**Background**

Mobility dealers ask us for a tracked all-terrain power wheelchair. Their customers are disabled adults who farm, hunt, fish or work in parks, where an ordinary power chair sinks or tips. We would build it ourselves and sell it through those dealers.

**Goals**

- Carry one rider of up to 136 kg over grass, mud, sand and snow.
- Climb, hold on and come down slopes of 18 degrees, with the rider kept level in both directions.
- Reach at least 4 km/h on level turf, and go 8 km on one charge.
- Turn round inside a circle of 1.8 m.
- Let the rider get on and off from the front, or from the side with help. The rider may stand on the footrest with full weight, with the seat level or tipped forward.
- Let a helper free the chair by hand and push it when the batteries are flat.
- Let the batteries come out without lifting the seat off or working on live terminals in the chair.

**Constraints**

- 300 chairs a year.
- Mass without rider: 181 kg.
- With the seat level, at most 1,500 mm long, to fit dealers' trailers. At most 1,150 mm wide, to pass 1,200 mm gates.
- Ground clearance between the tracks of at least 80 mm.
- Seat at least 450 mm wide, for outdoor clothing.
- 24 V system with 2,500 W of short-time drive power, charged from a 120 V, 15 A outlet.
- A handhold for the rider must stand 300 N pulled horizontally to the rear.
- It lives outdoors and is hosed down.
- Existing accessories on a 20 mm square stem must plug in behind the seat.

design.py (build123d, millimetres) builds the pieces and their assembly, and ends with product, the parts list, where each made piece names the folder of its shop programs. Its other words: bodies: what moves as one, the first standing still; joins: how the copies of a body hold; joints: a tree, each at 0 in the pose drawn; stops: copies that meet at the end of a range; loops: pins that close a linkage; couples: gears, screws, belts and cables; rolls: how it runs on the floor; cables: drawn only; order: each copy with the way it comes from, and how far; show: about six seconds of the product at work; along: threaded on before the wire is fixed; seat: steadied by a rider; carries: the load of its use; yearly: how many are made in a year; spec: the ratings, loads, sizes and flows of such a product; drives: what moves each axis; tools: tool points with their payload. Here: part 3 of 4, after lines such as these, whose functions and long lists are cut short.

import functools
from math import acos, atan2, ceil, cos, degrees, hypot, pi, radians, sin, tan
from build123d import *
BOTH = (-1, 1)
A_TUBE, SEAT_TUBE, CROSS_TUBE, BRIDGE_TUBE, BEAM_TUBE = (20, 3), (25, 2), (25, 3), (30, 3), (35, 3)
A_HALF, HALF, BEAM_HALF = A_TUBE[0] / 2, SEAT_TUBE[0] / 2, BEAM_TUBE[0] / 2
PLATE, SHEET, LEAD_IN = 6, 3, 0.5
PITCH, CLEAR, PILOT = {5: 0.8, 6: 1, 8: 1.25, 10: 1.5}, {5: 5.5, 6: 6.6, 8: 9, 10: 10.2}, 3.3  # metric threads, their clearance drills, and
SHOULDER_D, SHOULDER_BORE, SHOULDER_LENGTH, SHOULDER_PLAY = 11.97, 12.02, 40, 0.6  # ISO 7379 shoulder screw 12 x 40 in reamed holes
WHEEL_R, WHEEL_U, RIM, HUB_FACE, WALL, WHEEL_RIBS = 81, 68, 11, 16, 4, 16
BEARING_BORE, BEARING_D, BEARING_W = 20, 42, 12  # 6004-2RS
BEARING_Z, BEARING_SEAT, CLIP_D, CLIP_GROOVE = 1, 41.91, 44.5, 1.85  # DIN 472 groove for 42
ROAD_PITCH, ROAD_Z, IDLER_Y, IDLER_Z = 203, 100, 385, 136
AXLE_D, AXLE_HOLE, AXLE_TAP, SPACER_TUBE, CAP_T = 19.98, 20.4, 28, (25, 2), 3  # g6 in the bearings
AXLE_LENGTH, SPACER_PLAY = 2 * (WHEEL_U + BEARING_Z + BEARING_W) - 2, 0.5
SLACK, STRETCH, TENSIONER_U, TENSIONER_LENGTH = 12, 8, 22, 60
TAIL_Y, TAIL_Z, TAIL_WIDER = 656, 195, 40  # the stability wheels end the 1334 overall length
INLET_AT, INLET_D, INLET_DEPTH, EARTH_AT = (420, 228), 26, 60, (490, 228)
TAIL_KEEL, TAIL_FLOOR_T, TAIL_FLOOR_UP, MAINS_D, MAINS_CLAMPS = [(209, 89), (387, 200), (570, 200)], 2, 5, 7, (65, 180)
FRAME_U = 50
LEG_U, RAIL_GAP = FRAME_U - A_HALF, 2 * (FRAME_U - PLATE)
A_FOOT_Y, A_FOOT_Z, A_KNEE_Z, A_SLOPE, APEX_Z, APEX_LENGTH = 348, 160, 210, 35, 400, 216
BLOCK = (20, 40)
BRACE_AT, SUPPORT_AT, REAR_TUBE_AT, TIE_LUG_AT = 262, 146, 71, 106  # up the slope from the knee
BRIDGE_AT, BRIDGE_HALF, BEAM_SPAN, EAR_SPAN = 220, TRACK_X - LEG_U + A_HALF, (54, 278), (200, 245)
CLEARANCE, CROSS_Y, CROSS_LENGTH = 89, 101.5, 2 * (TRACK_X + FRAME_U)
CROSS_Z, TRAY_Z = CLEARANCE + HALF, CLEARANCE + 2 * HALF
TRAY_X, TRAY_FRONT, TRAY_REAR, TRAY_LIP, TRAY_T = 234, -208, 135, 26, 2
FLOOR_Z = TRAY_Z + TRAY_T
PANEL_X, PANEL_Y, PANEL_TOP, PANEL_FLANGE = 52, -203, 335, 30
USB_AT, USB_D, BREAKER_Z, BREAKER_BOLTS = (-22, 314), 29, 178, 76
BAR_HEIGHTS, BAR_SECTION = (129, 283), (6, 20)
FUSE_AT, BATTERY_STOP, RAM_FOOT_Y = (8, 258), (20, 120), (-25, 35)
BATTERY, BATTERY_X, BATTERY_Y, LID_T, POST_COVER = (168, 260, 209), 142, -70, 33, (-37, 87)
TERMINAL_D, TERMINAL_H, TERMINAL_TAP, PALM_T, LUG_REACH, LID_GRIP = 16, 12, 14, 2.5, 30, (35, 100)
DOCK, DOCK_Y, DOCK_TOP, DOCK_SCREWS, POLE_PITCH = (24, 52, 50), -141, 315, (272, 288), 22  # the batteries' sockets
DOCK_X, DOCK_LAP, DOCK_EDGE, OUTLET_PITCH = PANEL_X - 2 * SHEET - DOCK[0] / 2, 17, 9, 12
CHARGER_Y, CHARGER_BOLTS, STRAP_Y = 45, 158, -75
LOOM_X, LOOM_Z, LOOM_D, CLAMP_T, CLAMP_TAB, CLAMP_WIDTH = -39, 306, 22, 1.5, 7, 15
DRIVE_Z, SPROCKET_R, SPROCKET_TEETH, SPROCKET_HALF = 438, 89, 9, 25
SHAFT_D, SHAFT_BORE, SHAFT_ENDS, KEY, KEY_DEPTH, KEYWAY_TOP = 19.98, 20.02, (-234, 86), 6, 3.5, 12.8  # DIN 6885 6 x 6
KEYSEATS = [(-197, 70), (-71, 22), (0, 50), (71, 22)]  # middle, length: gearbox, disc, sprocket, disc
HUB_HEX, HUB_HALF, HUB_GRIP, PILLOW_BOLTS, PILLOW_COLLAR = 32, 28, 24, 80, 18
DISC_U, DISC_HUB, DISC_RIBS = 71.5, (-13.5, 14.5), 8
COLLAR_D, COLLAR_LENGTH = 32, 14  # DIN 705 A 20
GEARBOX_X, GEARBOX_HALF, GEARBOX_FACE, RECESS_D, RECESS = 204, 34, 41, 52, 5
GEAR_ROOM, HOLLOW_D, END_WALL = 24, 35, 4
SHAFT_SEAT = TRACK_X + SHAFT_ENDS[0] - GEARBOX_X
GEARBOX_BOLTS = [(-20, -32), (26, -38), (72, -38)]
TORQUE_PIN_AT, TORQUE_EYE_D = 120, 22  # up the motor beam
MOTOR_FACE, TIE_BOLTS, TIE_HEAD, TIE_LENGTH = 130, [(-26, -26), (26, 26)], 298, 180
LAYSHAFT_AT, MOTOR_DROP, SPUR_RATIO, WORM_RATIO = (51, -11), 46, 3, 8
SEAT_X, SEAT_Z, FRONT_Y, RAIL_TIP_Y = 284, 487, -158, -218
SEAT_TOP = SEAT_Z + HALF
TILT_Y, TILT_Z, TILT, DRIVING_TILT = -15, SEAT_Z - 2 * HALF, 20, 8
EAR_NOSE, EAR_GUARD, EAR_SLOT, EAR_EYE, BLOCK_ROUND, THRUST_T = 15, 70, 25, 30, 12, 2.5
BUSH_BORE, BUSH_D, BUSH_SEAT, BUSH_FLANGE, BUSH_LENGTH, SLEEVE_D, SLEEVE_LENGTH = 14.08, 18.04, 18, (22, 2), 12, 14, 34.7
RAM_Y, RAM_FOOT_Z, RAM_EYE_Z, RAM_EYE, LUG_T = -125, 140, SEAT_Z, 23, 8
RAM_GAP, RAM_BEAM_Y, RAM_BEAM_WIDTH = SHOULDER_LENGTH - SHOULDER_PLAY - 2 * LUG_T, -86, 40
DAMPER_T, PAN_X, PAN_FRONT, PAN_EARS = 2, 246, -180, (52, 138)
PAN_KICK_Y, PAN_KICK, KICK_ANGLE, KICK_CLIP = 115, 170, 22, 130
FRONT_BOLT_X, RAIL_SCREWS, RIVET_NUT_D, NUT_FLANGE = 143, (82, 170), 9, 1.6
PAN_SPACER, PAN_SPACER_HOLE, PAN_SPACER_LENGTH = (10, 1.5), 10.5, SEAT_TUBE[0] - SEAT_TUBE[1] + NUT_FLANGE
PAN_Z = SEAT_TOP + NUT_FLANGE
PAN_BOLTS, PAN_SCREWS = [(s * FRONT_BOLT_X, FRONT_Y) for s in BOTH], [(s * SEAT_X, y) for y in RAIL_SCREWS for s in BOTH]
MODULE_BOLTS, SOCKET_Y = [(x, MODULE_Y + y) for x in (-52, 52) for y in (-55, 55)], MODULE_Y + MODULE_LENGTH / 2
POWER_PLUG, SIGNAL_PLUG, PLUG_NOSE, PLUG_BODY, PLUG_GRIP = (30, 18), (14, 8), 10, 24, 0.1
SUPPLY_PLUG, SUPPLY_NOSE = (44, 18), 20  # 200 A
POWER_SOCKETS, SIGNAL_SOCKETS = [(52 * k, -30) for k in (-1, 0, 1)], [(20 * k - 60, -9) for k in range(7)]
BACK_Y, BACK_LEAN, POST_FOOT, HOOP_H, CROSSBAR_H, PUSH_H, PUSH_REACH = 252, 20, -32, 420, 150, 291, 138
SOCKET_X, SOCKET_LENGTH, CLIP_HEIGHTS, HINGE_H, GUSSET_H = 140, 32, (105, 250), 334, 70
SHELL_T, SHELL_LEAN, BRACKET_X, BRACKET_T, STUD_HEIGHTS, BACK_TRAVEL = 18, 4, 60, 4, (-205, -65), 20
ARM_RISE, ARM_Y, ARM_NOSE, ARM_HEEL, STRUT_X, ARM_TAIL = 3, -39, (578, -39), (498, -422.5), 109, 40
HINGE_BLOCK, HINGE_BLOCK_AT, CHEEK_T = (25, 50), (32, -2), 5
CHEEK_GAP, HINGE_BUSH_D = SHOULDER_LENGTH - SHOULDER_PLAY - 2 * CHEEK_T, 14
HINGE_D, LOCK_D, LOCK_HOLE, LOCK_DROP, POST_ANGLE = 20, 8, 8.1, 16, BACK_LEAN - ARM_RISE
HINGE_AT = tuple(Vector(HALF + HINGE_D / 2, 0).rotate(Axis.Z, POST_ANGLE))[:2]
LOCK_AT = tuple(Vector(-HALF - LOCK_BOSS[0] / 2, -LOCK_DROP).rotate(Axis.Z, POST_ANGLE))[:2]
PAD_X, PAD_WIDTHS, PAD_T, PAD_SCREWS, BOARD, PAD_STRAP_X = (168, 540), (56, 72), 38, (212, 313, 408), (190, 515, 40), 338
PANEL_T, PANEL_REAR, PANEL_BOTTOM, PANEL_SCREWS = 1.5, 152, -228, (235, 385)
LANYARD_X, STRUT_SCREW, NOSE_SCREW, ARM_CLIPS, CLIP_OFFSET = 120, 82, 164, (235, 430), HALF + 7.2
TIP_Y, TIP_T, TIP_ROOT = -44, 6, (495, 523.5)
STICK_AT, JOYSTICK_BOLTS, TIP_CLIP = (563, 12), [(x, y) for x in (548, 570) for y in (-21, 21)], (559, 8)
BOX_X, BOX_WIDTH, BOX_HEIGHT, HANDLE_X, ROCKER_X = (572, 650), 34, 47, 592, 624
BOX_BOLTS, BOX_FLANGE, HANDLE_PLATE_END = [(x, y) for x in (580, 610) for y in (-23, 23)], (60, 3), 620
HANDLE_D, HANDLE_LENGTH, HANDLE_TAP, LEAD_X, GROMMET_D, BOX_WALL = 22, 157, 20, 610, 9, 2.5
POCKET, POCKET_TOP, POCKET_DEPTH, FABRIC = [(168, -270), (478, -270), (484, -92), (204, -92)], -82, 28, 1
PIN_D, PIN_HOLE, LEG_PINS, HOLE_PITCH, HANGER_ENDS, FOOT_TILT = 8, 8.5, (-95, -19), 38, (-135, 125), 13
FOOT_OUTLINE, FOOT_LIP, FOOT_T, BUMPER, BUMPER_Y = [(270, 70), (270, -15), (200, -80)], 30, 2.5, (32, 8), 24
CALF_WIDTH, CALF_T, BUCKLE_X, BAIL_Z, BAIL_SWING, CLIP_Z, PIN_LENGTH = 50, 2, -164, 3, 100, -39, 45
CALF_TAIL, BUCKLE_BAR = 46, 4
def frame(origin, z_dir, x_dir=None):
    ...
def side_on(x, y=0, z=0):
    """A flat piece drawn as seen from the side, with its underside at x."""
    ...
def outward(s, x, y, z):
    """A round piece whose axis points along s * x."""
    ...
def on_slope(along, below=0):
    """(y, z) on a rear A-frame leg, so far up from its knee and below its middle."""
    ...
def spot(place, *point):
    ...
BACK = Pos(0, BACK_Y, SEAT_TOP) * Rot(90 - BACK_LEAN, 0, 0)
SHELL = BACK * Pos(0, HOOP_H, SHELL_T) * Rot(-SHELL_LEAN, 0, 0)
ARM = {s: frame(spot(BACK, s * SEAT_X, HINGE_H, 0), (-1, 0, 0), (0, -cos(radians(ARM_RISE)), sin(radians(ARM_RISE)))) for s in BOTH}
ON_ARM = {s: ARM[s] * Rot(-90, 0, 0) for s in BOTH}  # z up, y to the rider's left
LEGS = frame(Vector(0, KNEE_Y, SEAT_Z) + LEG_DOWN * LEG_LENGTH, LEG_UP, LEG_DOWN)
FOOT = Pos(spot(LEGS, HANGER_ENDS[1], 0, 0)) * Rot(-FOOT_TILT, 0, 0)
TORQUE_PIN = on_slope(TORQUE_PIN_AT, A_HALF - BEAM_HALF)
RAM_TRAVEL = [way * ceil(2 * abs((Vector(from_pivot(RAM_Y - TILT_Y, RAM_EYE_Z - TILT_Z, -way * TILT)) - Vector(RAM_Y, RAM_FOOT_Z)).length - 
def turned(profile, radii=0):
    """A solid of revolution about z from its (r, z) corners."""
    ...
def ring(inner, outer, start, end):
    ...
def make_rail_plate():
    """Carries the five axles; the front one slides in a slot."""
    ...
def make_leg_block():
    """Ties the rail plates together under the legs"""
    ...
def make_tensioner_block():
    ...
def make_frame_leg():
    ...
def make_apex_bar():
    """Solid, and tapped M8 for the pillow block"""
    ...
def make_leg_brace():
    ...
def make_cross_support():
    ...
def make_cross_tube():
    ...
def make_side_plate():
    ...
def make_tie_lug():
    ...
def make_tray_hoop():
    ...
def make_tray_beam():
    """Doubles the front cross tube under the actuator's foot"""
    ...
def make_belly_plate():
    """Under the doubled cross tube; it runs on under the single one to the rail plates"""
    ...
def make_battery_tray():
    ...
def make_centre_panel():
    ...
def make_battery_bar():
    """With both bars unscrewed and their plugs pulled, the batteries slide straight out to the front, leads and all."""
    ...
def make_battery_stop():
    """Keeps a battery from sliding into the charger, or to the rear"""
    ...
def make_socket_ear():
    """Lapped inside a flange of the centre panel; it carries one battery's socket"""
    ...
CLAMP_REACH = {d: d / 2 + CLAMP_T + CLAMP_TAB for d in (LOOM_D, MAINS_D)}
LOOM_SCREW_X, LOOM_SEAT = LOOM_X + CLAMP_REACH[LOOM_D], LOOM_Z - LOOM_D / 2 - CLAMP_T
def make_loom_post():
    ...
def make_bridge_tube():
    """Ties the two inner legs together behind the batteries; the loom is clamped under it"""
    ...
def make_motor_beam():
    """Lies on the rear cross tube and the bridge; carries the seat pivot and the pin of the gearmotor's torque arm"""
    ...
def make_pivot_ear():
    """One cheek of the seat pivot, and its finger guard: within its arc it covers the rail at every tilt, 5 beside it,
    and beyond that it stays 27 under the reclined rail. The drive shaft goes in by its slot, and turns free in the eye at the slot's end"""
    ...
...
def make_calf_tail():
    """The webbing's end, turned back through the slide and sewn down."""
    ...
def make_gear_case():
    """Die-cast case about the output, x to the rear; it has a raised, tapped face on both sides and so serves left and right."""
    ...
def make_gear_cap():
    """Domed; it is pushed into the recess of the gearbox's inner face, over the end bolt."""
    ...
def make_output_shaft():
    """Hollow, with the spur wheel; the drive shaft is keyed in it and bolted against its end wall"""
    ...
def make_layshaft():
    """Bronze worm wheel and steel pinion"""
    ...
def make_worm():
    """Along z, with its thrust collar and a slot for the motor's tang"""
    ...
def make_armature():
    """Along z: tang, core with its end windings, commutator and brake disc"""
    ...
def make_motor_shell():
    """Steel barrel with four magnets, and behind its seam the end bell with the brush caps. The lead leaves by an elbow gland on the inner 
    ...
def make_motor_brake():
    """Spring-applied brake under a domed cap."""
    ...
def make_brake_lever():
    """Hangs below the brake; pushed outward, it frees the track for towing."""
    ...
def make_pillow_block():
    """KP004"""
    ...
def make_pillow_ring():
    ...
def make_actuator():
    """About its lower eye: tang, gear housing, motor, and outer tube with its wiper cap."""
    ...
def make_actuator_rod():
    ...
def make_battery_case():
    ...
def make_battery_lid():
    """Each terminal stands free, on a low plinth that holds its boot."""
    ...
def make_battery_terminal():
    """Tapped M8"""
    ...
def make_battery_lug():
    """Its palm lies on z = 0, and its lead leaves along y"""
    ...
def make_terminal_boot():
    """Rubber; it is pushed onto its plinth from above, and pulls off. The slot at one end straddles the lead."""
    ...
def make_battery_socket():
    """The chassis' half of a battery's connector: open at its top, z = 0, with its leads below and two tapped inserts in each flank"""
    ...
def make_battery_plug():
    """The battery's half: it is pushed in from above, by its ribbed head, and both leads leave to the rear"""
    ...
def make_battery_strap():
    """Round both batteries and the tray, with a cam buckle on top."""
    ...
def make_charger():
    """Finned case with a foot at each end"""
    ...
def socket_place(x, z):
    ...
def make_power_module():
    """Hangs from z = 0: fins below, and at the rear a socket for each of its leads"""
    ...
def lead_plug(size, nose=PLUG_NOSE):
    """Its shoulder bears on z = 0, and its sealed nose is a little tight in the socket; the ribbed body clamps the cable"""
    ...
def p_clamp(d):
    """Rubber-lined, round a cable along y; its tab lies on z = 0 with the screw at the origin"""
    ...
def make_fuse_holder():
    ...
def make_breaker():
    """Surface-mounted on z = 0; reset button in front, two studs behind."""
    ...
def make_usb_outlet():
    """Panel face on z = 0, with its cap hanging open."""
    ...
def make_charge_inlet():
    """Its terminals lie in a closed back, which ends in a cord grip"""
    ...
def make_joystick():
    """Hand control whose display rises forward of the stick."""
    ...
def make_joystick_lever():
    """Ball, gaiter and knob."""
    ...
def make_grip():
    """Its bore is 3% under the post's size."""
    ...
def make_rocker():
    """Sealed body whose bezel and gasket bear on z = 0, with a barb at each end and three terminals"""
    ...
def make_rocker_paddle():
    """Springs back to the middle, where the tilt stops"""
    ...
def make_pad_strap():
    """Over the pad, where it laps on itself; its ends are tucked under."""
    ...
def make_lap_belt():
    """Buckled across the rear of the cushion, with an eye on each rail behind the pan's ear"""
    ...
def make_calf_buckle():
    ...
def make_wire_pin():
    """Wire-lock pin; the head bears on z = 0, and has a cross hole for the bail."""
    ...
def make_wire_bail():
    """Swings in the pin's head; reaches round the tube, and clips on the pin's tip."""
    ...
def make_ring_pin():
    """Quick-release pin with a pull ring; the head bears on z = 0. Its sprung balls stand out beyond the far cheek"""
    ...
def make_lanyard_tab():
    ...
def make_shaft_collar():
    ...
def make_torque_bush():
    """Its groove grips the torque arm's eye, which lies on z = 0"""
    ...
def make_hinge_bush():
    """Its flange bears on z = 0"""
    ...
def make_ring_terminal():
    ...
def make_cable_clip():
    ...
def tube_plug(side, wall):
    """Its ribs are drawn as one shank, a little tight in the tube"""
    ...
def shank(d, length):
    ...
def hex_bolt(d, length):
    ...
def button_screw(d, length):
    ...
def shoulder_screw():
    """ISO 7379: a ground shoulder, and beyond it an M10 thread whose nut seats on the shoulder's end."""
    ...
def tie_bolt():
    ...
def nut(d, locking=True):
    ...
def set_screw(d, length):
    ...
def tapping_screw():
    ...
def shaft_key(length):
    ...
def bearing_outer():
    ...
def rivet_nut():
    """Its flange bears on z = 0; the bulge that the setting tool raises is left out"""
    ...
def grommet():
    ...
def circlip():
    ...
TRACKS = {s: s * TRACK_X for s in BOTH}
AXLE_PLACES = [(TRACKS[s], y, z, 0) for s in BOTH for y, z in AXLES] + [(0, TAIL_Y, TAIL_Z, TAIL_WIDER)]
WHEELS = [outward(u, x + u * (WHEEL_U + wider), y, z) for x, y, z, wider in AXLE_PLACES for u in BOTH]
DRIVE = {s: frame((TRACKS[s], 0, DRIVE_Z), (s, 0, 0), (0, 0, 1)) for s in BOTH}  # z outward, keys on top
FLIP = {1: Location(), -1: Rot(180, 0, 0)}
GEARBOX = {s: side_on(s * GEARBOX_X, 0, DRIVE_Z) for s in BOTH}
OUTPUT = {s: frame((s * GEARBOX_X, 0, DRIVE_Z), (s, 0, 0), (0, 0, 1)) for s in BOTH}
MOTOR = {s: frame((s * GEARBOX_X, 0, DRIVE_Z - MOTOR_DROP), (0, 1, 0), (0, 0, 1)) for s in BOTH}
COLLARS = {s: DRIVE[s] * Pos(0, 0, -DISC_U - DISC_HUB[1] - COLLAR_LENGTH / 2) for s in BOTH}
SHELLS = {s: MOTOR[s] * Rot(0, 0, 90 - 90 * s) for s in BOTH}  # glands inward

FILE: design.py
BEAM_INSIDE, CLEVIS_OUT = SEAT_X - BEAM_HALF, SHOULDER_LENGTH / 2
KEEL = Pos(0, TAIL_KEEL[0][0], TAIL_KEEL[0][1] + TAIL_FLOOR_UP) * Rot(KEEL_ANGLE, 0, 0)
KICK = Pos(0, PAN_KICK_Y + 2 * SHEET * tan(radians(KICK_ANGLE / 2)), PAN_Z) * Rot(KICK_ANGLE, 0, 0)
PANEL = frame((0, PANEL_Y, 0), (0, 1, 0), (-1, 0, 0))
PANEL_FACE = Pos(0, PANEL_Y, 0) * Rot(90, 0, 0)
BATTERIES = {s: Pos(s * BATTERY_X, BATTERY_Y, FLOOR_Z) * Rot(0, 0, 90 - 90 * s) for s in BOTH}
POSTS = [BATTERIES[s] * Pos(POST_COVER[0], u * POST_COVER[1], BATTERY[2]) * Rot(0, 0, 90 + 90 * u) for s in BOTH for u in BOTH]  # y toward the battery's middle
DOCKS = {s: Pos(s * DOCK_X, DOCK_Y, DOCK_TOP) for s in BOTH}
CHEEK_OUT = CHEEK_GAP / 2 + CHEEK_T
PAD_Z, PAN_TOP = ARM_Y + HALF + PANEL_T, PAN_Z + SHEET
CHARGER = Pos(0, CHARGER_Y - 1.5, FLOOR_Z)
EARTH = outward(-1, FRAME_U + TAIL_WIDER - PLATE, *EARTH_AT)

WIRE_PINS = [LEGS * Pos(along, s * SEAT_X, HALF + lift) * Rot(0, 0, s * 42) for along, lift in zip(LEG_PINS, (0, CALF_T)) for s in BOTH]
GLIDES = [Pos(s * SEAT_X, spot(ARM[s], *HEEL_CENTRE)[1], SEAT_TOP) for s in BOTH]
DAMPERS = PAN_BOLTS + PAN_SCREWS[2:] + [(s * (PAN_X - 25), RAM_BEAM_Y) for s in BOTH]
ROCKER = ON_ARM[1] * Pos(ROCKER_X, 0, TIP_Y + BOX_HEIGHT)


def on_arm_side(s, x, y, out):
    return ARM[s] * Pos(x, y, -s * out) * FLIP[-s]


def across(x, along, below, end=1):
    """A tube that lies across the A-frame's rear (1) or front (-1) slope."""
    y, z = on_slope(along, below)
    return Pos(x, end * y, z) * Rot(-end * A_SLOPE, 0, 0)


BEAMS = {s: across(s * SEAT_X, 0, A_HALF - BEAM_HALF) * Rot(0, 0, -90) for s in BOTH}
UNDER_LEGS, BRIDGE = A_HALF + HALF, across(0, BRIDGE_AT, A_HALF + BRIDGE_TUBE[0] / 2)
PLUGGED = [*[(Pos(0, s * CROSS_Y, CROSS_Z), CROSS_LENGTH / 2) for s in BOTH], (across(0, REAR_TUBE_AT, UNDER_LEGS), CROSS_LENGTH / 2),
           *[(across(TRACKS[s], SUPPORT_AT, UNDER_LEGS), FRAME_U) for s in BOTH]]
POST_CLAMP, BRIDGE_CLAMP = Pos(LOOM_SCREW_X, 0, LOOM_SEAT), BRIDGE * Pos(LOOM_SCREW_X, 0, -BRIDGE_TUBE[0] / 2) * FLIP[-1]
FLOOR_CLAMPS = [KEEL * Pos(CLAMP_REACH[MAINS_D], run, TAIL_FLOOR_T) for run in MAINS_CLAMPS]
# Each lanyard runs from its pin's ring to its tab, in a level bow that lets the pin come right out
LANYARDS = {s: [spot(on_arm_side(s, x, y, out)) for x, y, out in ((*LOCK_AT, CHEEK_OUT + 37), (42, -30, 80), (94, -36, 42), (LANYARD_X - 21, ARM_Y + 2, HALF + 1))] for s in BOTH}
CRIMPS = [frame(run[k], (Vector(run[k + 1]) - Vector(run[k])).normalized() + (Vector(run[k]) - Vector(run[k - 1])).normalized()) for run in LANYARDS.values() for k in (1, 2)]

if __name__ == "__main__":
    rail_plate, leg_block, tensioner_block, frame_leg, apex_bar = make_rail_plate(), make_leg_block(), make_tensioner_block(), make_frame_leg(), make_apex_bar()
    leg_brace, cross_support, cross_tube, side_plate, tie_lug = make_leg_brace(), make_cross_support(), make_cross_tube(), make_side_plate(), make_tie_lug()
    motor_beam, pivot_ear, tail_plate, ram_foot, battery_bar = make_motor_beam(), make_pivot_ear(), make_tail_plate(), make_ram_foot(), make_battery_bar()
    wheel, tyre, axle, wheel_spacer, rail_spacer, track = make_wheel(), make_tyre(), make_axle(), make_wheel_spacer(), make_rail_spacer(), make_track()
    sprocket, sprocket_hub, guide_disc, drive_shaft, torque_arm = make_sprocket(), make_sprocket_hub(), make_guide_disc(), make_drive_shaft(), make_torque_arm()
    pivot_block, pivot_bush, pivot_sleeve, ram_lug, socket = make_pivot_block(), make_pivot_bush(), make_pivot_sleeve(), make_ram_lug(), make_accessory_socket()
    back_bracket, seat_damper, hanger, foot_gusset, top_gusset = make_back_bracket(), make_seat_damper(), make_hanger(), make_foot_gusset(), make_top_gusset()
    arm_loop, arm_strut, hinge_block, hinge_cheek, pad_board, arm_pad = make_arm_loop(), make_arm_strut(), make_hinge_block(), make_hinge_cheek(), make_pad_board(), make_arm_pad()
    gear_case, output_shaft, layshaft, armature, motor_shell, motor_brake = make_gear_case(), make_output_shaft(), make_layshaft(), make_armature(), make_motor_shell(), make_motor_brake()
    worm, motor_bolt, glide, insert, beam_plug = make_worm(), tie_bolt(), ring(0, 20, 0, 2), rivet_nut(), tube_plug(*BEAM_TUBE)
    pillow_block, pillow_ring, battery_case, battery_lid, pad_strap = make_pillow_block(), make_pillow_ring(), make_battery_case(), make_battery_lid(), make_pad_strap()
    wire_pin, wire_bail, ring_pin, lanyard_tab, cable_clip = make_wire_pin(), make_wire_bail(), make_ring_pin(), make_lanyard_tab(), make_cable_clip()
    chassis_plug, bridge_plug, post_plug = tube_plug(*CROSS_TUBE), tube_plug(*BRIDGE_TUBE), tube_plug(*SEAT_TUBE)
    bumper, crimp = turned([(0, 0), (BUMPER[0] / 2, 0), (BUMPER[0] / 2 - 7, -BUMPER[1]), (0, -BUMPER[1])], [0, 0, 12, 0]), ring(1.6, 4.5, -5, 5)
    inner_ring, outer_ring, clip, cap_washer, thrust_washer = ring(BEARING_BORE, 27, 0, BEARING_W), bearing_outer(), circlip(), ring(10.5, 32, 0, CAP_T), ring(15, 28, 0, THRUST_T)
    gearbox_key, short_key, long_key = [shaft_key(length) for _, length in KEYSEATS[:3]]
    grub5, grub6, tapping, shoulder_bolt = set_screw(5, 6), set_screw(6, 6), tapping_screw(), shoulder_screw()
    axle_bolt, tensioner, pivot_bolt, torque_bolt, gearbox_bolt, pillow_bolt = hex_bolt(10, 25), hex_bolt(10, TENSIONER_LENGTH), hex_bolt(10, 60), hex_bolt(10, 90), hex_bolt(8, 20), hex_bolt(8, 25)
    pan_screw, unit_screw, long_screw, stud = button_screw(6, 20), button_screw(5, 12), button_screw(5, 35), shank(6, 18).mirror(Plane.XY)
    breaker_bolt, plain_nut, nut10, nut6, nut5, washer6 = hex_bolt(6, 40), nut(10, False), nut(10), nut(6), nut(5), ring(6.4, 12, 0, 1.6)
    battery_stop, hinge_boss, lock_boss, post_gusset, pad_cover = make_battery_stop(), make_hinge_boss(), make_lock_boss(), make_post_gusset(), make_pad_cover()
    brake_lever, shaft_collar, torque_bush, hinge_bush, terminal = make_brake_lever(), make_shaft_collar(), make_torque_bush(), make_hinge_bush(), make_battery_terminal()
    power_plug, signal_plug, loom_clamp, mains_clamp = lead_plug(POWER_PLUG), lead_plug(SIGNAL_PLUG), p_clamp(LOOM_D), p_clamp(MAINS_D)
    pan_spacer, pan_bolt, clamp_screw, box_screw = make_pan_spacer(), button_screw(6, 40), button_screw(5, 16), button_screw(5, 20)
    battery_lug, terminal_bolt, terminal_boot, battery_plug, battery_socket = make_battery_lug(), hex_bolt(8, 12), make_terminal_boot(), make_battery_plug(), make_battery_socket()
    socket_ear, gear_cap, wide_washer = make_socket_ear(), make_gear_cap(), ring(6.4, 18, 0, 1.6)
    assembly = Compound(children=[
        *[side_on(TRACKS[s] + u * (FRAME_U - PLATE / 2) - PLATE / 2) * rail_plate for s in BOTH for u in (-s, s)],  # Rail plate
        *[Pos(TRACKS[s], A_FOOT_Y, A_FOOT_Z) * leg_block for s in BOTH],  # Leg block
        *[Pos(TRACKS[s], -A_FOOT_Y, A_FOOT_Z) * tensioner_block for s in BOTH],  # Tensioner block
        *[frame((TRACKS[s] + u * LEG_U, 0, 0), (end, 0, 0), (0, end, 0)) * frame_leg for s in BOTH for u in (-s, s) for end in BOTH],  # Frame leg
        *[Pos(TRACKS[s] + u * LEG_U, 0, APEX_Z) * Rot(0, 0, 90) * apex_bar for s in BOTH for u in (-s, s)],  # Apex bar
        *[across(TRACKS[s], BRACE_AT, 0, end) * leg_brace for s in BOTH for end in BOTH],  # Leg brace
        *[place * cross_tube for place, _ in PLUGGED[:3]],  # Cross tube
        *[place * cross_support for place, _ in PLUGGED[3:5]],  # Cross support
        *[outward(s, TRACKS[s] + s * FRAME_U, 0, 0) * Rot(0, 0, 90 - 90 * s) * side_plate for s in BOTH],  # Side plate
        *[across(TRACKS[s] + u * (LEG_U + 5) - SHEET / 2, TIE_LUG_AT, A_HALF, -1) * side_on(0) * tie_lug for s in BOTH for u in (-s, s)],  # Tie lug
        Pos(0, 0, CROSS_Z) * make_tray_hoop(),  # Tray hoop-1
        Pos(0, -CROSS_Y - 2 * HALF, CROSS_Z) * make_tray_beam(),  # Tray beam-1
        Pos(0, 0, CLEARANCE - PLATE) * make_belly_plate(),  # Belly plate-1
        Pos(0, 0, TRAY_Z) * make_battery_tray(),  # Battery tray-1
        *[Pos(s * (PANEL_X + 1 - BAR_SECTION[0] / 2), sum(BATTERY_STOP) / 2, FLOOR_Z + BAR_SECTION[1] / 2) * Rot(0, 0, 90) * battery_stop for s in BOTH],  # Battery stop
        *[Pos(s * BATTERY_X, BATTERY_Y + BATTERY[1] / 2 + 3 + BAR_SECTION[0] / 2, FLOOR_Z + BAR_SECTION[1] / 2) * battery_stop for s in BOTH],  # Battery stop
        PANEL * make_centre_panel(),  # Centre panel-1
        *[side_on(s * (PANEL_X - 1.5 * SHEET) - SHEET / 2) * socket_ear for s in BOTH],  # Socket ear
        *[Pos(0, PANEL_Y - NUT_FLANGE - BAR_SECTION[0] / 2, z) * battery_bar for z in BAR_HEIGHTS],  # Battery bar
        *[PANEL_FACE * Pos(s * BREAKER_BOLTS / 2, z, NUT_FLANGE + BAR_SECTION[0]) * pan_screw for z in BAR_HEIGHTS for s in BOTH],  # Bar screw
        side_on(-PANEL_X - 1, 0, FLOOR_Z) * make_loom_post(),  # Loom post-1
        BRIDGE * make_bridge_tube(),  # Bridge tube-1
        *[BEAMS[s] * motor_beam for s in BOTH],  # Motor beam
        *[side_on(s * SEAT_X + u * (BEAM_HALF + PLATE / 2) - PLATE / 2) * pivot_ear for s in BOTH for u in (-s, s)],  # Pivot ear
        *[side_on(s * (FRAME_U + TAIL_WIDER - PLATE / 2) - PLATE / 2) * tail_plate for s in BOTH],  # Tail plate
        KEEL * make_tail_floor(),  # Tail floor-1
        *[side_on(s * (RAM_GAP + LUG_T) / 2 - LUG_T / 2, RAM_Y, RAM_FOOT_Z) * ram_foot for s in BOTH],  # Ram foot
        *[place * outward(s, s * reach, 0, 0) * chassis_plug for place, reach in PLUGGED for s in BOTH],  # Chassis plug
        *[BRIDGE * outward(s, s * BRIDGE_HALF, 0, 0) * bridge_plug for s in BOTH],  # Bridge plug
        *[BEAMS[s] * outward(u, x, 0, 0) * beam_plug for s in BOTH for u, x in zip(BOTH, BEAM_SPAN)],  # Beam plug
        *[side_on(x, y, z) * axle for x, y, z, _ in AXLE_PLACES[:-1]],  # Axle
        side_on(0, TAIL_Y, TAIL_Z) * make_tail_axle(),  # Tail axle-1
        *[side_on(x - (RAIL_GAP - SPACER_PLAY) / 2, y, z) * rail_spacer for x, y, z, _ in AXLE_PLACES[:-1]],  # Rail spacer
        side_on((SPACER_PLAY - TAIL_GAP) / 2, TAIL_Y, TAIL_Z) * make_tail_spacer(),  # Tail spacer-1
        *[place * Pos(0, 0, FRAME_U - WHEEL_U) * wheel_spacer for place in WHEELS],  # Wheel spacer
        *[place * wheel for place in WHEELS],  # Wheel
        *[place * tyre for place in WHEELS],  # Tyre
        *[place * Pos(0, 0, BEARING_Z) * inner_ring for place in WHEELS],  # Bearing inner
        *[place * Pos(0, 0, BEARING_Z) * outer_ring for place in WHEELS],  # Bearing outer
        *[place * Pos(0, 0, BEARING_Z - 1.75) * clip for place in WHEELS],  # Circlip
        *[place * Pos(0, 0, BEARING_Z + BEARING_W) * cap_washer for place in WHEELS],  # Axle washer
        *[DRIVE[s] * Pos(0, 0, DISC_U + DISC_HUB[1]) * cap_washer for s in BOTH],  # Axle washer
        *[place * Pos(0, 0, BEARING_Z + BEARING_W + CAP_T) * axle_bolt for place in WHEELS],  # Axle bolt
        *[DRIVE[s] * Pos(0, 0, DISC_U + DISC_HUB[1] + CAP_T) * axle_bolt for s in BOTH],  # Axle bolt
        *[frame((TRACKS[s] + u * TENSIONER_U, SPACER_TUBE[0] / 2 - IDLER_Y + TENSIONER_LENGTH, IDLER_Z), (0, 1, 0)) * tensioner for s in BOTH for u in BOTH],  # Tensioner bolt
        *[frame((TRACKS[s] + u * TENSIONER_U, BLOCK[0] / 2 - A_FOOT_Y, IDLER_Z), (0, 1, 0)) * plain_nut for s in BOTH for u in BOTH],  # Tensioner nut
        *[side_on(TRACKS[s]) * track for s in BOTH],  # Track
        *[DRIVE[s] * drive_shaft for s in BOTH],  # Drive shaft
        *[DRIVE[s] * sprocket for s in BOTH],  # Sprocket
        *[DRIVE[s] * sprocket_hub for s in BOTH],  # Sprocket hub
        *[DRIVE[s] * FLIP[u] * Pos(0, 0, DISC_U) * guide_disc for s in BOTH for u in BOTH],  # Guide disc
        *[side_on(TRACKS[s] + u * LEG_U, 0, DRIVE_Z) * pillow_block for s in BOTH for u in (-s, s)],  # Pillow block
        *[DRIVE[s] * FLIP[u] * Pos(0, 0, LEG_U) * pillow_ring for s in BOTH for u in BOTH],  # Pillow ring
        *[DRIVE[s] * FLIP[u] * frame((-SHAFT_D / 2 - 6, 0, LEG_U + 14), (-1, 0, 0)) * grub5 for s in BOTH for u in BOTH],  # Ring screw
        *[Pos(TRACKS[s] + u * LEG_U, end * PILLOW_BOLTS / 2, APEX_Z + A_HALF + 10) * pillow_bolt for s in BOTH for u in (-s, s) for end in BOTH],  # Pillow bolt
        *[DRIVE[s] * Pos(0, 0, KEYSEATS[0][0]) * gearbox_key for s in BOTH],  # Gearbox key
        *[DRIVE[s] * Pos(0, 0, KEYSEATS[2][0]) * long_key for s in BOTH],  # Long key
        *[DRIVE[s] * Pos(0, 0, middle) * short_key for s in BOTH for middle, _ in KEYSEATS[1::2]],  # Short key
        *[COLLARS[s] * shaft_collar for s in BOTH],  # Shaft collar
        *[COLLARS[s] * frame((-SHAFT_D / 2 - 6, 0, 0), (-1, 0, 0)) * grub6 for s in BOTH],  # Collar screw
        *[OUTPUT[s] * Pos(0, 0, SHAFT_SEAT - END_WALL) * FLIP[-1] * axle_bolt for s in BOTH],  # End bolt
        *[GEARBOX[s] * gear_case for s in BOTH],  # Gear case
        *[OUTPUT[s] * output_shaft for s in BOTH],  # Output shaft
        *[outward(-s, s * (GEARBOX_X - GEARBOX_FACE), 0, DRIVE_Z) * gear_cap for s in BOTH],  # Gear cap
        *[GEARBOX[s] * Pos(LAYSHAFT_AT) * FLIP[s] * layshaft for s in BOTH],  # Layshaft
        *[MOTOR[s] * worm for s in BOTH],  # Worm
        *[MOTOR[s] * armature for s in BOTH],  # Armature
        *[SHELLS[s] * motor_shell for s in BOTH],  # Motor shell
        *[MOTOR[s] * motor_brake for s in BOTH],  # Motor brake
        *[MOTOR[s] * brake_lever for s in BOTH],  # Brake lever
        *[MOTOR[s] * Pos(*at, TIE_HEAD) * motor_bolt for s in BOTH for at in TIE_BOLTS],  # Tie bolt
        *[GEARBOX[s] * Pos(0, 0, s * (GEARBOX_FACE + PLATE / 2) - PLATE / 2) * torque_arm for s in BOTH],  # Torque arm
        *[outward(s, s * (GEARBOX_X + GEARBOX_FACE + PLATE), y, DRIVE_Z + z) * gearbox_bolt for s in BOTH for y, z in GEARBOX_BOLTS],  # Gearbox bolt
        *[outward(s, s * (GEARBOX_X + GEARBOX_FACE), *TORQUE_PIN) * torque_bush for s in BOTH],  # Torque bush
        *[outward(-s, s * BEAM_INSIDE, *TORQUE_PIN) * pivot_sleeve for s in BOTH],  # Pivot sleeve
        *[outward(-s, s * (BEAM_INSIDE - SLEEVE_LENGTH), *TORQUE_PIN) * torque_bolt for s in BOTH],  # Torque bolt
        *[outward(s, s * (SEAT_X + BEAM_HALF), *TORQUE_PIN) * nut10 for s in BOTH],  # Locknut M10
        *[BATTERIES[s] * battery_case for s in BOTH],  # Battery case
        *[BATTERIES[s] * Pos(0, 0, BATTERY[2] - LID_T) * battery_lid for s in BOTH],  # Battery lid
        *[place * terminal for place in POSTS],  # Battery terminal
        *[place * Pos(0, 0, TERMINAL_H) * battery_lug for place in POSTS],  # Battery lug
        *[place * Pos(0, 0, TERMINAL_H + PALM_T) * terminal_bolt for place in POSTS],  # Terminal bolt
        *[place * terminal_boot for place in POSTS],  # Terminal boot
        *[DOCKS[s] * battery_plug for s in BOTH],  # Battery plug
        *[DOCKS[s] * battery_socket for s in BOTH],  # Battery socket
        *[outward(s, s * (PANEL_X - SHEET), DOCK_Y, z) * unit_screw for s in BOTH for z in DOCK_SCREWS],  # Socket screw
        Pos(0, STRAP_Y, 0) * make_battery_strap(),  # Battery strap-1
        CHARGER * make_charger(),  # Charger-1
        *[CHARGER * Pos(0, s * (CHARGER_BOLTS - 3) / 2, 3) * unit_screw for s in BOTH],  # Unit screw
        *[CHARGER * Pos(0, s * (CHARGER_BOLTS - 3) / 2, -TRAY_T) * FLIP[-1] * nut5 for s in BOTH],  # Locknut M5
        PANEL_FACE * Pos(0, BREAKER_Z) * make_breaker(),  # Breaker-1
        *[PANEL_FACE * Pos(s * BREAKER_BOLTS / 2, BREAKER_Z, 26) * wide_washer for s in BOTH],  # Breaker washer
        *[PANEL_FACE * Pos(s * BREAKER_BOLTS / 2, BREAKER_Z, 27.6) * breaker_bolt for s in BOTH],  # Breaker bolt
        *[PANEL_FACE * Pos(s * BREAKER_BOLTS / 2, BREAKER_Z, -SHEET) * FLIP[-1] * nut6 for s in BOTH],  # Locknut M6
        PANEL_FACE * Pos(*FUSE_AT, -SHEET) * make_fuse_holder(),  # Fuse holder-1
        PANEL_FACE * Pos(FUSE_AT) * unit_screw,  # Unit screw-3
        PANEL_FACE * Pos(USB_AT) * make_usb_outlet(),  # USB outlet-1
        PANEL_FACE * Pos(*USB_AT, -SHEET - 6) * ring(USB_D, 36, 0, 6),  # USB nut-1
        outward(1, FRAME_U + TAIL_WIDER, *INLET_AT) * make_charge_inlet(),  # Charge inlet-1
        outward(1, FRAME_U + TAIL_WIDER - PLATE - 6, *INLET_AT) * ring(INLET_D, 34, 0, 6),  # Inlet nut-1
        EARTH * Pos(0, 0, -PLATE) * FLIP[-1] * button_screw(6, 16),  # Earth screw-1
        EARTH * make_ring_terminal(),  # Ring terminal-1
        EARTH * Pos(0, 0, 0.8) * nut6,  # Locknut M6-3
        *[place * loom_clamp for place in (POST_CLAMP, BRIDGE_CLAMP)],  # Loom clamp
        *[place * mains_clamp for place in FLOOR_CLAMPS],  # Mains clamp
        POST_CLAMP * Pos(0, 0, 2 * CLAMP_T) * clamp_screw,  # Clamp screw-1
        *[place * Pos(0, 0, -TAIL_FLOOR_T) * FLIP[-1] * clamp_screw for place in FLOOR_CLAMPS],  # Clamp screw
        BRIDGE_CLAMP * Pos(0, 0, -BRIDGE_TUBE[0]) * FLIP[-1] * button_screw(5, 45),  # Bridge screw-1
        POST_CLAMP * Pos(0, 0, -SHEET) * FLIP[-1] * nut5,  # Locknut M5-3
        *[place * Pos(0, 0, 2 * CLAMP_T) * nut5 for place in (*FLOOR_CLAMPS, BRIDGE_CLAMP)],  # Locknut M5
        Pos(0, RAM_Y, RAM_FOOT_Z) * make_actuator(),  # Actuator-1
        Pos(0, RAM_Y, RAM_EYE_Z) * make_actuator_rod(),  # Actuator rod-1
        *[outward(-1, -CLEVIS_OUT, RAM_Y, z) * shoulder_bolt for z in (RAM_FOOT_Z, RAM_EYE_Z)],  # Clevis bolt
        *[outward(1, CLEVIS_OUT, RAM_Y, z) * nut10 for z in (RAM_FOOT_Z, RAM_EYE_Z)],  # Locknut M10
        *[outward(-s, s * (BEAM_INSIDE - PLATE), TILT_Y, TILT_Z) * pivot_bolt for s in BOTH],  # Pivot bolt
        *[outward(s, s * (SEAT_X + BEAM_HALF + PLATE), TILT_Y, TILT_Z) * nut10 for s in BOTH],  # Locknut M10
        *[side_on(s * SEAT_X - SLEEVE_LENGTH / 2, TILT_Y, TILT_Z) * pivot_sleeve for s in BOTH],  # Pivot sleeve
        *[outward(u, -SEAT_X + u * (HALF + BUSH_FLANGE[1] + 0.2), TILT_Y, TILT_Z) * thrust_washer for u in BOTH],  # Thrust washer
        Pos(0, 0, 0) * make_front_tube(),  # Front tube-1
        Pos(0, FRONT_Y - HALF - PLATE / 2, SEAT_Z) * make_front_bar(),  # Front bar-1
        Pos(-SEAT_X, 0, SEAT_Z) * Rot(0, 0, 90) * make_right_rail(),  # Right rail-1
        Pos(SEAT_X, 0, SEAT_Z) * Rot(0, 0, 90) * make_left_rail(),  # Left rail-1
        Pos(0, RAM_BEAM_Y, SEAT_Z) * make_ram_beam(),  # Ram beam-1
        *[side_on(s * SEAT_X, TILT_Y, TILT_Z) * pivot_block for s in BOTH],  # Pivot block
        *[outward(u, s * SEAT_X + u * HALF, TILT_Y, TILT_Z) * pivot_bush for s in BOTH for u in BOTH],  # Pivot bush
        *[side_on(s * (RAM_GAP + LUG_T) / 2 - LUG_T / 2, RAM_Y, RAM_EYE_Z) * ram_lug for s in BOTH],  # Ram lug
        BACK * make_back_hoop(),  # Back hoop-1
        *[side_on(s * SEAT_X - PLATE / 2, BACK_Y - HALF / cos(radians(BACK_LEAN)), SEAT_TOP) * post_gusset for s in BOTH],  # Post gusset
        *[ARM[s] * Pos(HINGE_AT) * Rot(0, 0, POST_ANGLE + 90) * hinge_boss for s in BOTH],  # Hinge boss
        *[ARM[s] * Pos(HINGE_AT) * FLIP[u] * Pos(0, 0, HALF) * hinge_bush for s in BOTH for u in BOTH],  # Hinge bush
        *[ARM[s] * Pos(LOCK_AT) * Rot(0, 0, POST_ANGLE) * lock_boss for s in BOTH],  # Lock boss
        BACK * Pos(0, CROSSBAR_H) * make_crossbar(),  # Crossbar-1
        BACK * Pos(0, PUSH_H) * Rot(-90, 0, 0) * make_push_hoop(),  # Push hoop-1
        *[BACK * Pos(s * SOCKET_X, PUSH_H + 2, 2 * HALF - PUSH_REACH) * Rot(0, 0, 90) * socket for s in BOTH],  # Accessory socket

        *[SHELL * Pos(s * BRACKET_X, 0) * Rot(0, 180, 0) * back_bracket for s in BOTH],  # Back bracket
        *[BACK * frame((s * SEAT_X, POST_FOOT, 0), (0, -1, 0), (1, 0, 0)) * post_plug for s in BOTH],  # Post plug
        *[BACK * frame((s * (SEAT_X - HALF), h, 0), (-s, 0, 0), (0, 0, 1)) * cable_clip for s in BOTH for h in CLIP_HEIGHTS],  # Cable clip
        *[KICK * Pos(s * SIGNAL_SOCKETS[-1][0], KICK_CLIP) * FLIP[-1] * cable_clip for s in BOTH],  # Cable clip
        *[place * glide for place in GLIDES],  # Arm glide
        *[Pos(*at, SEAT_TOP) * Rot(0, 0, turn) * seat_damper for at, turn in zip(DAMPERS, (180, 0, 90, 90, 180, 0))],  # Seat damper
        Pos(0, 0, PAN_Z) * make_seat_pan(),  # Seat pan-1
        *[Pos(*at, PAN_TOP) * pan_bolt for at in PAN_BOLTS],  # Pan bolt
        *[Pos(*at, PAN_Z - PAN_SPACER_LENGTH) * pan_spacer for at in PAN_BOLTS],  # Pan spacer
        *[Pos(*at, SEAT_Z - HALF) * FLIP[-1] * nut6 for at in PAN_BOLTS],  # Locknut M6
        *[Pos(*at, PAN_Z + grip) * pan_screw for at, grip in zip(PAN_SCREWS, (SHEET, SHEET, 2, 2))],  # Pan screw
        *[Pos(*at, SEAT_TOP) * insert for at in PAN_SCREWS],  # Rivet nut
        *[PANEL_FACE * Pos(s * BREAKER_BOLTS / 2, z) * insert for z in BAR_HEIGHTS for s in BOTH],  # Rivet nut
        Pos(0, 0, PAN_Z) * make_power_module(),  # Power module-1
        *[socket_place(x, PAN_Z + z) * power_plug for x, z in POWER_SOCKETS[::2]],  # Motor plug
        socket_place(0, PAN_Z + POWER_SOCKETS[1][1]) * lead_plug(SUPPLY_PLUG, SUPPLY_NOSE),  # Supply plug-1
        *[socket_place(x, PAN_Z + z) * signal_plug for x, z in SIGNAL_SOCKETS],  # Signal plug
        *[Pos(*at, PAN_TOP) * unit_screw for at in MODULE_BOLTS],  # Unit screw
        Pos(0, 0, PAN_TOP) * make_seat_cushion(),  # Seat cushion-1
        Pos(0, 0, PAN_TOP) * make_seat_cover(),  # Seat cover-1
        Pos(0, RAIL_SCREWS[1], PAN_Z) * make_lap_belt(),  # Lap belt-1
        SHELL * make_back_shell(),  # Back shell-1
        SHELL * make_back_cushion(),  # Back cushion-1
        SHELL * make_back_cover(),  # Back cover-1
        *[SHELL * Pos(s * BRACKET_X, h, SHEET) * FLIP[-1] * stud for s in BOTH for h in STUD_HEIGHTS],  # Stud
        *[SHELL * Pos(s * BRACKET_X, h, -BRACKET_T) * FLIP[-1] * washer6 for s in BOTH for h in STUD_HEIGHTS],  # Washer M6
        *[SHELL * Pos(s * BRACKET_X, h, -BRACKET_T - 1.6) * FLIP[-1] * nut6 for s in BOTH for h in STUD_HEIGHTS],  # Locknut M6
        *[ARM[s] * arm_loop for s in BOTH],  # Arm loop
        *[ARM[s] * frame(STRUT_FOOT, STRUT_WAY.cross(Vector(0, 0, 1)), STRUT_WAY) * arm_strut for s in BOTH],  # Arm strut
        *[ARM[s] * Pos(HINGE_BLOCK_AT) * hinge_block for s in BOTH],  # Hinge block
        *[ARM[s] * Pos(0, 0, u * (CHEEK_GAP + CHEEK_T) / 2 - CHEEK_T / 2) * hinge_cheek for s in BOTH for u in BOTH],  # Hinge cheek
        *[on_arm_side(s, *HINGE_AT, CLEVIS_OUT) * shoulder_bolt for s in BOTH],  # Hinge bolt
        *[on_arm_side(s, *HINGE_AT, -CLEVIS_OUT) * FLIP[-1] * nut10 for s in BOTH],  # Locknut M10
        *[on_arm_side(s, *LOCK_AT, CHEEK_OUT) * ring_pin for s in BOTH],  # Ring pin
        *[on_arm_side(s, LANYARD_X, ARM_Y, HALF) * lanyard_tab for s in BOTH],  # Lanyard tab
        *[place * crimp for place in CRIMPS],  # Lanyard crimp
        *[on_arm_side(s, LANYARD_X, ARM_Y, HALF + 1) * tapping for s in BOTH],  # Tapping screw
        ARM[-1] * Pos(0, 0, HALF) * make_right_panel(),  # Right panel-1
        ARM[1] * Pos(0, 0, -HALF - PANEL_T) * make_left_panel(),  # Left panel-1
        *[on_arm_side(s, *at, HALF + PANEL_T + FABRIC * (s < 0 and k < 2)) * tapping for s in BOTH for k, at in enumerate(PANEL_HOLES)],  # Tapping screw
        ARM[-1] * Pos(0, 0, HALF + PANEL_T) * make_pocket_back(),  # Pocket back-1
        ARM[-1] * Pos(0, 0, HALF + PANEL_T + FABRIC) * make_pocket_bag(),  # Pocket bag-1
        ARM[-1] * Pos(0, 0, HALF + PANEL_T + FABRIC) * make_pocket_flap(),  # Pocket flap-1
        *[ON_ARM[s] * Pos(0, 0, PAD_Z) * pad_board for s in BOTH],  # Pad board
        *[ON_ARM[s] * Pos(0, 0, PAD_Z) * arm_pad for s in BOTH],  # Arm pad
        *[ON_ARM[s] * Pos(0, 0, PAD_Z) * pad_cover for s in BOTH],  # Pad cover
        *[ON_ARM[s] * Pos(PAD_STRAP_X, 0, PAD_Z) * pad_strap for s in BOTH],  # Pad strap
        *[ON_ARM[s] * Pos(x, -s * CLIP_OFFSET, PAD_Z) * FLIP[-1] * Rot(0, 0, 90) * cable_clip for s in BOTH for x in ARM_CLIPS],  # Cable clip
        *[ON_ARM[s] * Pos(TIP_CLIP[0], -s * TIP_CLIP[1], TIP_Y - TIP_T) * FLIP[-1] * Rot(0, 0, 90) * cable_clip for s in BOTH],  # Cable clip
        *[ON_ARM[s] * Pos(x, 0, ARM_Y - HALF) * FLIP[-1] * long_screw for s in BOTH for x in PAD_SCREWS],  # Long screw
        ON_ARM[-1] * Pos(0, 0, TIP_Y - TIP_T) * make_joystick_plate(),  # Joystick plate-1
        ON_ARM[-1] * make_joystick(),  # Joystick-1
        ON_ARM[-1] * Pos(STICK_AT[0], 0, STICK_AT[1]) * make_joystick_lever(),  # Joystick lever-1
        *[ON_ARM[-1] * Pos(*at, TIP_Y - TIP_T) * FLIP[-1] * unit_screw for at in JOYSTICK_BOLTS],  # Unit screw
        ON_ARM[1] * Pos(0, 0, TIP_Y - TIP_T) * make_handle_plate(),  # Handle plate-1
        ON_ARM[1] * Pos(LEAD_X, 0, TIP_Y) * grommet(),  # Grommet-1
        ON_ARM[1] * Pos(0, 0, TIP_Y) * make_switch_box(),  # Switch box-1
        ROCKER * make_rocker(),  # Tilt rocker-1
        ROCKER * make_rocker_paddle(),  # Rocker paddle-1
        ON_ARM[1] * Pos(HANDLE_X, 0, TIP_Y) * make_handle_post(),  # Handle post-1
        ON_ARM[1] * Pos(HANDLE_X, 0, TIP_Y + BOX_HEIGHT) * make_grip(),  # Grip-1
        ON_ARM[1] * Pos(HANDLE_X, 0, TIP_Y - TIP_T) * FLIP[-1] * gearbox_bolt,  # Handle bolt-1
        *[ON_ARM[1] * Pos(*at, TIP_Y + BOX_FLANGE[1]) * box_screw for at in BOX_BOLTS],  # Box screw
        *[ON_ARM[1] * Pos(*at, TIP_Y - TIP_T) * FLIP[-1] * nut5 for at in BOX_BOLTS],  # Locknut M5
        *[LEGS * Pos(0, s * SEAT_X) * hanger for s in BOTH],  # Hanger
        FOOT * Pos(0, FOOT_BAR_Y, HALF) * make_foot_bar(),  # Foot bar-1
        *[FOOT * Pos(s * SEAT_X, 0, -SHEET * (s > 0)) * Rot(0, 90 - 90 * s, 0) * foot_gusset for s in BOTH],  # Foot gusset
        *[FOOT * Pos(s * SEAT_X, 0, 2 * HALF - SHEET * (s > 0)) * Rot(0, 90 - 90 * s, 0) * top_gusset for s in BOTH],  # Top gusset
        FOOT * Pos(0, 0, 2 * HALF) * make_foot_plate(),  # Foot plate-1
        *[FOOT * Pos(s * SEAT_X, BUMPER_Y, -SHEET) * bumper for s in BOTH],  # Bumper
        LEGS * Pos(LEG_PINS[1], 0, HALF) * make_calf_strap(),  # Calf strap-1
        LEGS * Pos(LEG_PINS[1], BUCKLE_X, HALF + CALF_T / 2) * make_calf_buckle(),  # Calf buckle-1
        LEGS * Pos(LEG_PINS[1], BUCKLE_X - BUCKLE_BAR / 2 - 1, HALF + CALF_T) * make_calf_tail(),  # Calf tail-1
        *[place * wire_pin for place in WIRE_PINS],  # Wire pin
        *[place * wire_bail for place in WIRE_PINS],  # Wire bail
    ])

# The product

RED, BLACK, ZINC, PLASTIC, CLOTH, SKIN = "#c8141c paint", "#26272a paint", "zinc steel", "#232426 plastic", "black fabric", "#2b2c2e plastic"
STEEL, FRAME_STEEL, TURNING, NYLON, ALLOY = "mild steel S235", "structural steel S355", "free-cutting steel 11SMnPb30", "PA6-GF30", "aluminium 5052-H32"
DC_MOTOR = "four-pole permanent-magnet DC motor 24 V, 0.065 ohm, 0.063 N m/A, 580 W continuous at 3300 rpm, 1250 W for 5 minutes from cold, class F, with thermistor"
REDUCER = "shaft-mounted right-angle worm and spur gearbox 24:1, hollow output 20, with oil seals"
ACTUATOR = f"24 V self-locking linear actuator, 4500 N moving, 9000 N holding, {RAM_TRAVEL[1] - RAM_TRAVEL[0]:g} stroke, with position potentiometer, end switches, end stops and bushed eyes"
PILLOW, TILT_SWITCH = "pillow block bearing KP004, sealed", "sealed rocker switch IP67 with panel gasket, momentary (on)-off-(on), 24 V 3 A"
HAND_CONTROL, ACCUMULATOR, WIRE_LOCK = "wheelchair joystick module 24 V with display, keys and horn", "AGM battery 12 V 70 Ah", f"wire-lock pin {PIN_D} x {PIN_LENGTH}"
BRAKE = "spring-applied brake 24 V 6.7 W, 2.5 N m, with release lever and its switch"
USB, INLET = "twin USB outlet 24 V to 5 V 3 A, panel mount with cap", "sealed charger inlet 120 V 15 A, panel mount with cap, closed back and cord grip"
X, Y, Z = Vector(1, 0, 0), Vector(0, 1, 0), Vector(0, 0, 1)


def made(material, finish, *names, **more):
    return {name: {"folder": name.lower().replace(" ", "_"), "material": material, "finish": finish, **more} for name in names}


def unit(name, finish, material, grams, **more):
    return {"bought": name, "finish": finish, "material": material, "grams": grams, **more}


def thread(d, start, end, pitch=None, male=False):
    return {"male": male, "d": d, "pitch": pitch or PITCH[d], "from": list(start), "to": list(end)}


def n(name, *numbers):
    """Names of copies."""
    return [f"{name}-{k}" for k in numbers or (1,)]


def each(*names, k=1):
    return [f"{name}-{k}" for name in names]


def of(name, side, count):
    return n(name, *range((side - 1) * count + 1, side * count + 1))


def put(copies, way=None, travel=60, **more):
    return {"put": [copies] if isinstance(copies, str) else copies, **({"from": list(way), "travel": travel} if way is not None else {}), **more}


def led(copies, *moves):
    return {"put": [copies] if isinstance(copies, str) else copies, "path": [list(move) for move in moves]}


def way_of(place, *direction):
    return Vector(spot(place, *direction)) - place.position


def joined(how, first, others):
    return [[first, other, how] for other in others]


def cable(d, *points, finish="black rubber"):
    """Points are (body, place); the cable runs smoothly through them."""
    places = [Vector(p) for _, p in points]
    ways = [((places[min(k + 1, len(places) - 1)] - p).normalized() if k + 1 < len(places) else Vector()) + ((p - places[k - 1]).normalized() if k else Vector()) for k, p in enumerate(places)]
    return {"d": d, "finish": finish, "through": [[body, [round(v, 1) for v in p], [round(v, 3) for v in way.normalized()]] for (body, _), p, way in zip(points, places, ways)]}


def laid(d, *points, finish="black rubber", bend=3.2):
    """Points are (body, corner); the cable runs straight between them, and turns each corner on a radius of so many diameters."""
    places = [Vector(p) for _, p in points]
    ways = [(b - a).normalized() for a, b in zip(places, places[1:])]
    through = [(points[0][0], places[0], ways[0])]
    for (body, _), corner, before, after in zip(points[1:], places[1:], ways, ways[1:]):
        setback = bend * d * tan(radians(before.get_angle(after)) / 2)
        through += [(body, corner - before * setback, before), (body, corner + after * setback, after)]
    through.append((points[-1][0], places[-1], ways[-1]))
    return {"d": d, "finish": finish, "through": [[body, [round(v, 1) for v in p], [round(v, 3) for v in way]] for body, p, way in through]}


def on(body, *places):
    return [(body, p) for p in places]


pieces = {
    **made(FRAME_STEEL, RED, "Rail plate", "Leg block", "Frame leg", "Leg brace", "Cross tube", "Cross support", "Tray hoop", "Tray beam", "Belly plate", "Bridge tube", "Motor beam",
           "Pivot ear", "Tail plate", "Tail floor", "Ram foot", "Front tube", "Front bar", "Right rail", "Left rail", "Pivot block", "Ram beam", "Ram lug", "Back hoop", "Post gusset", "Hinge boss",
           "Lock boss", "Crossbar", "Push hoop", "Accessory socket", "Arm loop", "Arm strut", "Hinge block", "Hinge cheek", "Joystick plate", "Handle plate", "Apex bar"),
    **made(FRAME_STEEL, RED, "Tensioner block", threads=[thread(10, *[(u * TENSIONER_U, end * BLOCK[0] / 2, IDLER_Z - A_FOOT_Z) for end in BOTH]) for u in BOTH]),
    **made(FRAME_STEEL, BLACK, "Hanger", "Foot bar", "Seat pan", "Torque arm"),
    **made(STEEL, RED, "Side plate", "Tie lug", "Battery tray", "Battery stop", "Centre panel", "Socket ear", "Battery bar", "Loom post", "Back bracket"),
    **made(STEEL, BLACK, "Foot gusset", "Top gusset", "Foot plate"),
    **made(STEEL, ZINC, "Wheel spacer", "Rail spacer", "Tail spacer", "Pan spacer"),
    **made(TURNING, ZINC, "Axle", "Tail axle", "Pivot sleeve", "Sprocket hub"),
    **made("steel C45", ZINC, "Drive shaft"),
    **made("phosphor bronze", "bronze", "Pivot bush"),
    **made(NYLON, PLASTIC, "Sprocket", "Guide disc"),
    **made("PBT-GF30", PLASTIC, "Wheel"),
    **made(ALLOY, "#141416 paint", "Right panel", "Left panel", "Back shell", "Pad board"),
    **made("aluminium 6061-T6", "aluminium", "Handle post"),
    **made("foam", "grey foam", "Seat cushion", "Back cushion", "Arm pad"),
    **made("fabric", SKIN, "Seat cover", "Back cover", "Pad cover"),
    **made("fabric", CLOTH, "Pocket back", "Pocket bag", "Pocket flap", "Calf strap", "Calf tail"),
    **made("rubber EPDM", "black rubber", "Seat damper"),
    **made("rubber NR", "black rubber", "Tyre"),
    **made("PA12", PLASTIC, "Switch box"),
    "Track": unit("endless corded rubber track belt 165 x 2286, lug pitch 63.5", "black rubber", "rubber", 5500),
    "Gear case": unit(REDUCER, "#8d8f92 paint", "aluminium A380", 1500,
                      threads=[thread(8, (x, y, s * GEARBOX_FACE), (x, y, s * (GEARBOX_FACE - 15))) for x, y in GEARBOX_BOLTS for s in BOTH]
                      + [thread(5, (MOTOR_FACE, up - MOTOR_DROP, side), (MOTOR_FACE - 16, up - MOTOR_DROP, side)) for up, side in TIE_BOLTS]),
    "Output shaft": unit(REDUCER, "steel", "steel C45", 870), "Layshaft": unit(REDUCER, "bronze", "phosphor bronze", 440), "Worm": unit(REDUCER, "steel", "case-hardening steel 16MnCr5", 110),
    "Gear cap": unit(f"push-in cap for a {RECESS_D} gearbox bore", "#8d8f92 plastic", "LDPE", 10),
    "Armature": unit(DC_MOTOR, "copper", "steel C45", 2300), "Motor shell": unit(DC_MOTOR, BLACK, STEEL, 2500),
    "Motor brake": unit(BRAKE, BLACK, STEEL, 700), "Brake lever": unit(BRAKE, BLACK, STEEL, 20),
    "Tie bolt": unit(f"motor tie bolt M5 x {TIE_LENGTH}, socket head", ZINC, "bolt steel 23MnB4", 29, threads=[thread(5, (0, 0, -TIE_LENGTH), (0, 0, 22 - TIE_LENGTH), male=True)]),
    "Pillow block": unit(PILLOW, "zinc", "zinc", 190),
    "Pillow ring": unit(PILLOW, "steel", "bearing steel 100Cr6", 80, threads=[thread(5, (-16, 0, 14), (-10, 0, 14))]),
    "Actuator": unit(ACTUATOR, "#8d8f92 paint", "aluminium 6063-T6", 2200), "Actuator rod": unit(ACTUATOR, "stainless steel", "stainless steel 304", 250),
    "Battery case": unit(ACCUMULATOR, "#85878a plastic", "ABS", 19500), "Battery lid": unit(ACCUMULATOR, PLASTIC, "ABS", 1500),
    "Battery terminal": unit(ACCUMULATOR, "tin", "brass C360", 25, threads=[thread(8, (0, 0, TERMINAL_H), (0, 0, TERMINAL_H - TERMINAL_TAP))]),
    "Battery lug": unit("tubular cable lug M8 for 25 mm2", "tin", "copper", 12),
    "Terminal boot": unit("push-on battery terminal boot", "black rubber", "rubber EPDM", 35),
    "Battery plug": unit("sealed, keyed two-pole right-angle battery plug 200 A, 350 A for 10 s, with cable clamp", PLASTIC, "PA6-GF30 V0", 90),
    "Battery socket": unit("sealed, keyed two-pole battery socket 200 A, 350 A for 10 s, with cable clamp", PLASTIC, "PA6-GF30 V0", 90,
                           threads=[thread(5, (s * DOCK[0] / 2, 0, z - DOCK_TOP), (s, 0, z - DOCK_TOP)) for z in DOCK_SCREWS for s in BOTH]),
    "Battery strap": unit("webbing strap 25 with cam buckle", CLOTH, "fabric", 90, flexible=True),
    "Charger": unit("sealed two-bank battery charger 120 V, 2 x 12 V 10 A, earthed case, with mains fuse, 15 A fuses in its leads and drive inhibit", BLACK, "aluminium A380", 2000),
    "Power module": unit("programmable wheelchair power module 24 V, 2 x 120 A for 10 s, with 200 A battery socket, main relay, soft stop, brake outputs, thermal fold-back, inclinometer, "
                         "15 A reversing tilt channel with position input, accessory output and failsafe", BLACK, "aluminium A380", 1450,
                         threads=[thread(5, (*at, 0), (*at, -12)) for at in MODULE_BOLTS]),
    "Motor plug": unit("sealed, keyed power plug 120 A with pilot contacts and cable clamp", PLASTIC, "PA6-GF30 V0", 40),
    "Supply plug": unit("sealed, keyed two-pole battery plug 200 A, 350 A for 10 s, with cable clamp", PLASTIC, "PA6-GF30 V0", 80),
    "Signal plug": unit("sealed, keyed plug 20 A, up to 4 poles, with cable clamp", PLASTIC, "PA6-GF30 V0", 8),
    "Loom clamp": unit(f"rubber-lined P-clamp {LOOM_D}", "black rubber", "stainless steel 304", 14),
    "Mains clamp": unit(f"rubber-lined P-clamp {MAINS_D}", "black rubber", "stainless steel 304", 7),
    "Fuse holder": unit("sealed holder with 20 A blade fuse", PLASTIC, "PA6", 30, threads=[thread(5, (0, 0, 0), (0, 0, -12))]),
    "Breaker": unit("sealed circuit breaker 150 A 48 V, manual reset, surface mount", PLASTIC, "bakelite", 170),
    "USB outlet": unit(USB, PLASTIC, "ABS", 30, threads=[thread(USB_D, (0, 0, 0), (0, 0, -30), 1.5, True)]),
    "USB nut": unit("ring nut M29 x 1.5 for panel outlets", PLASTIC, "PA6", 3, threads=[thread(USB_D, (0, 0, 0), (0, 0, 6), 1.5)]),
    "Charge inlet": unit(INLET, PLASTIC, "PA6-GF30 V0", 45, threads=[thread(INLET_D, (0, 0, 0), (0, 0, -30), 1.5, True)]),
    "Inlet nut": unit("ring nut M26 x 1.5 for panel outlets", PLASTIC, "PA6", 3, threads=[thread(INLET_D, (0, 0, 0), (0, 0, 6), 1.5)]),
    "Joystick": unit(HAND_CONTROL, SKIN, "ABS", 480, threads=[thread(5, (*at, TIP_Y), (*at, TIP_Y + 10)) for at in JOYSTICK_BOLTS]),
    "Joystick lever": unit(HAND_CONTROL, "black rubber", "acetal (POM)", 35),
    "Tilt rocker": unit(TILT_SWITCH, PLASTIC, "PA6", 5), "Rocker paddle": unit(TILT_SWITCH, PLASTIC, "PA6", 1),
    "Grip": unit("closed rubber grip for 22 bar", "black rubber", "rubber", 40),
    "Pad strap": unit("hook-and-loop strap 40", "#333436 fabric", "fabric", 10, flexible=True),
    "Lap belt": unit("lap belt 48 with push-button buckle and end eyes", CLOTH, "fabric", 260),
    "Calf buckle": unit("tri-glide slide for 50 webbing", ZINC, STEEL, 18),
    "Wire pin": unit(WIRE_LOCK, ZINC, STEEL, 26), "Wire bail": unit(WIRE_LOCK, ZINC, "spring steel", 3),
    "Ring pin": unit(f"hardened ball-lock pin {LOCK_D}, grip 40, with ring", "stainless steel", "stainless steel 420", 24),
    "Lanyard tab": unit("end tab of a wire lanyard", "stainless steel", "stainless steel 304", 3),
    "Lanyard crimp": unit("crimp sleeve for 1.6 wire rope", "aluminium", "aluminium 1050-H14", 0.4),
    "Shaft collar": unit("shaft collar DIN 705 A 20", "blackened steel", TURNING, 52, threads=[thread(6, (-COLLAR_D / 2, 0, 0), (-10, 0, 0))]),
    "Torque bush": unit(f"push-in rubber bush {SLEEVE_D} for a {TORQUE_EYE_D} hole in {PLATE} plate", "black rubber", "rubber EPDM", 6),
    "Hinge bush": unit("flanged plain bush 12 x 14 x 14, flange 20 x 2", "bronze", "phosphor bronze", 8),
    **{name: unit(f"shoulder screw ISO 7379 12 x {SHOULDER_LENGTH}, M10", ZINC, "alloy steel 42CrMo4", 60, threads=[thread(10, (0, 0, -SHOULDER_LENGTH), (0, 0, -SHOULDER_LENGTH - 16), male=True)])
       for name in ("Clevis bolt", "Hinge bolt")},
    "Ring terminal": unit("serrated ring terminal M6 for 1.5 mm2", "tin", "copper", 2),
    "Rivet nut": unit("blind rivet nut M6, flat head", ZINC, "cold-heading steel C10C", 3, threads=[thread(6, (0, 0, -6), (0, 0, -14))]),
    "Grommet": unit(f"push-in rubber grommet with a tapered nose, for a {GROMMET_D} hole in {TIP_T} plate", "black rubber", "rubber EPDM", 1),
    "Beam plug": unit("ribbed plug for square tube 35 x 3", PLASTIC, "LDPE", 6), "Bridge plug": unit("ribbed plug for square tube 30 x 3", PLASTIC, "LDPE", 5),
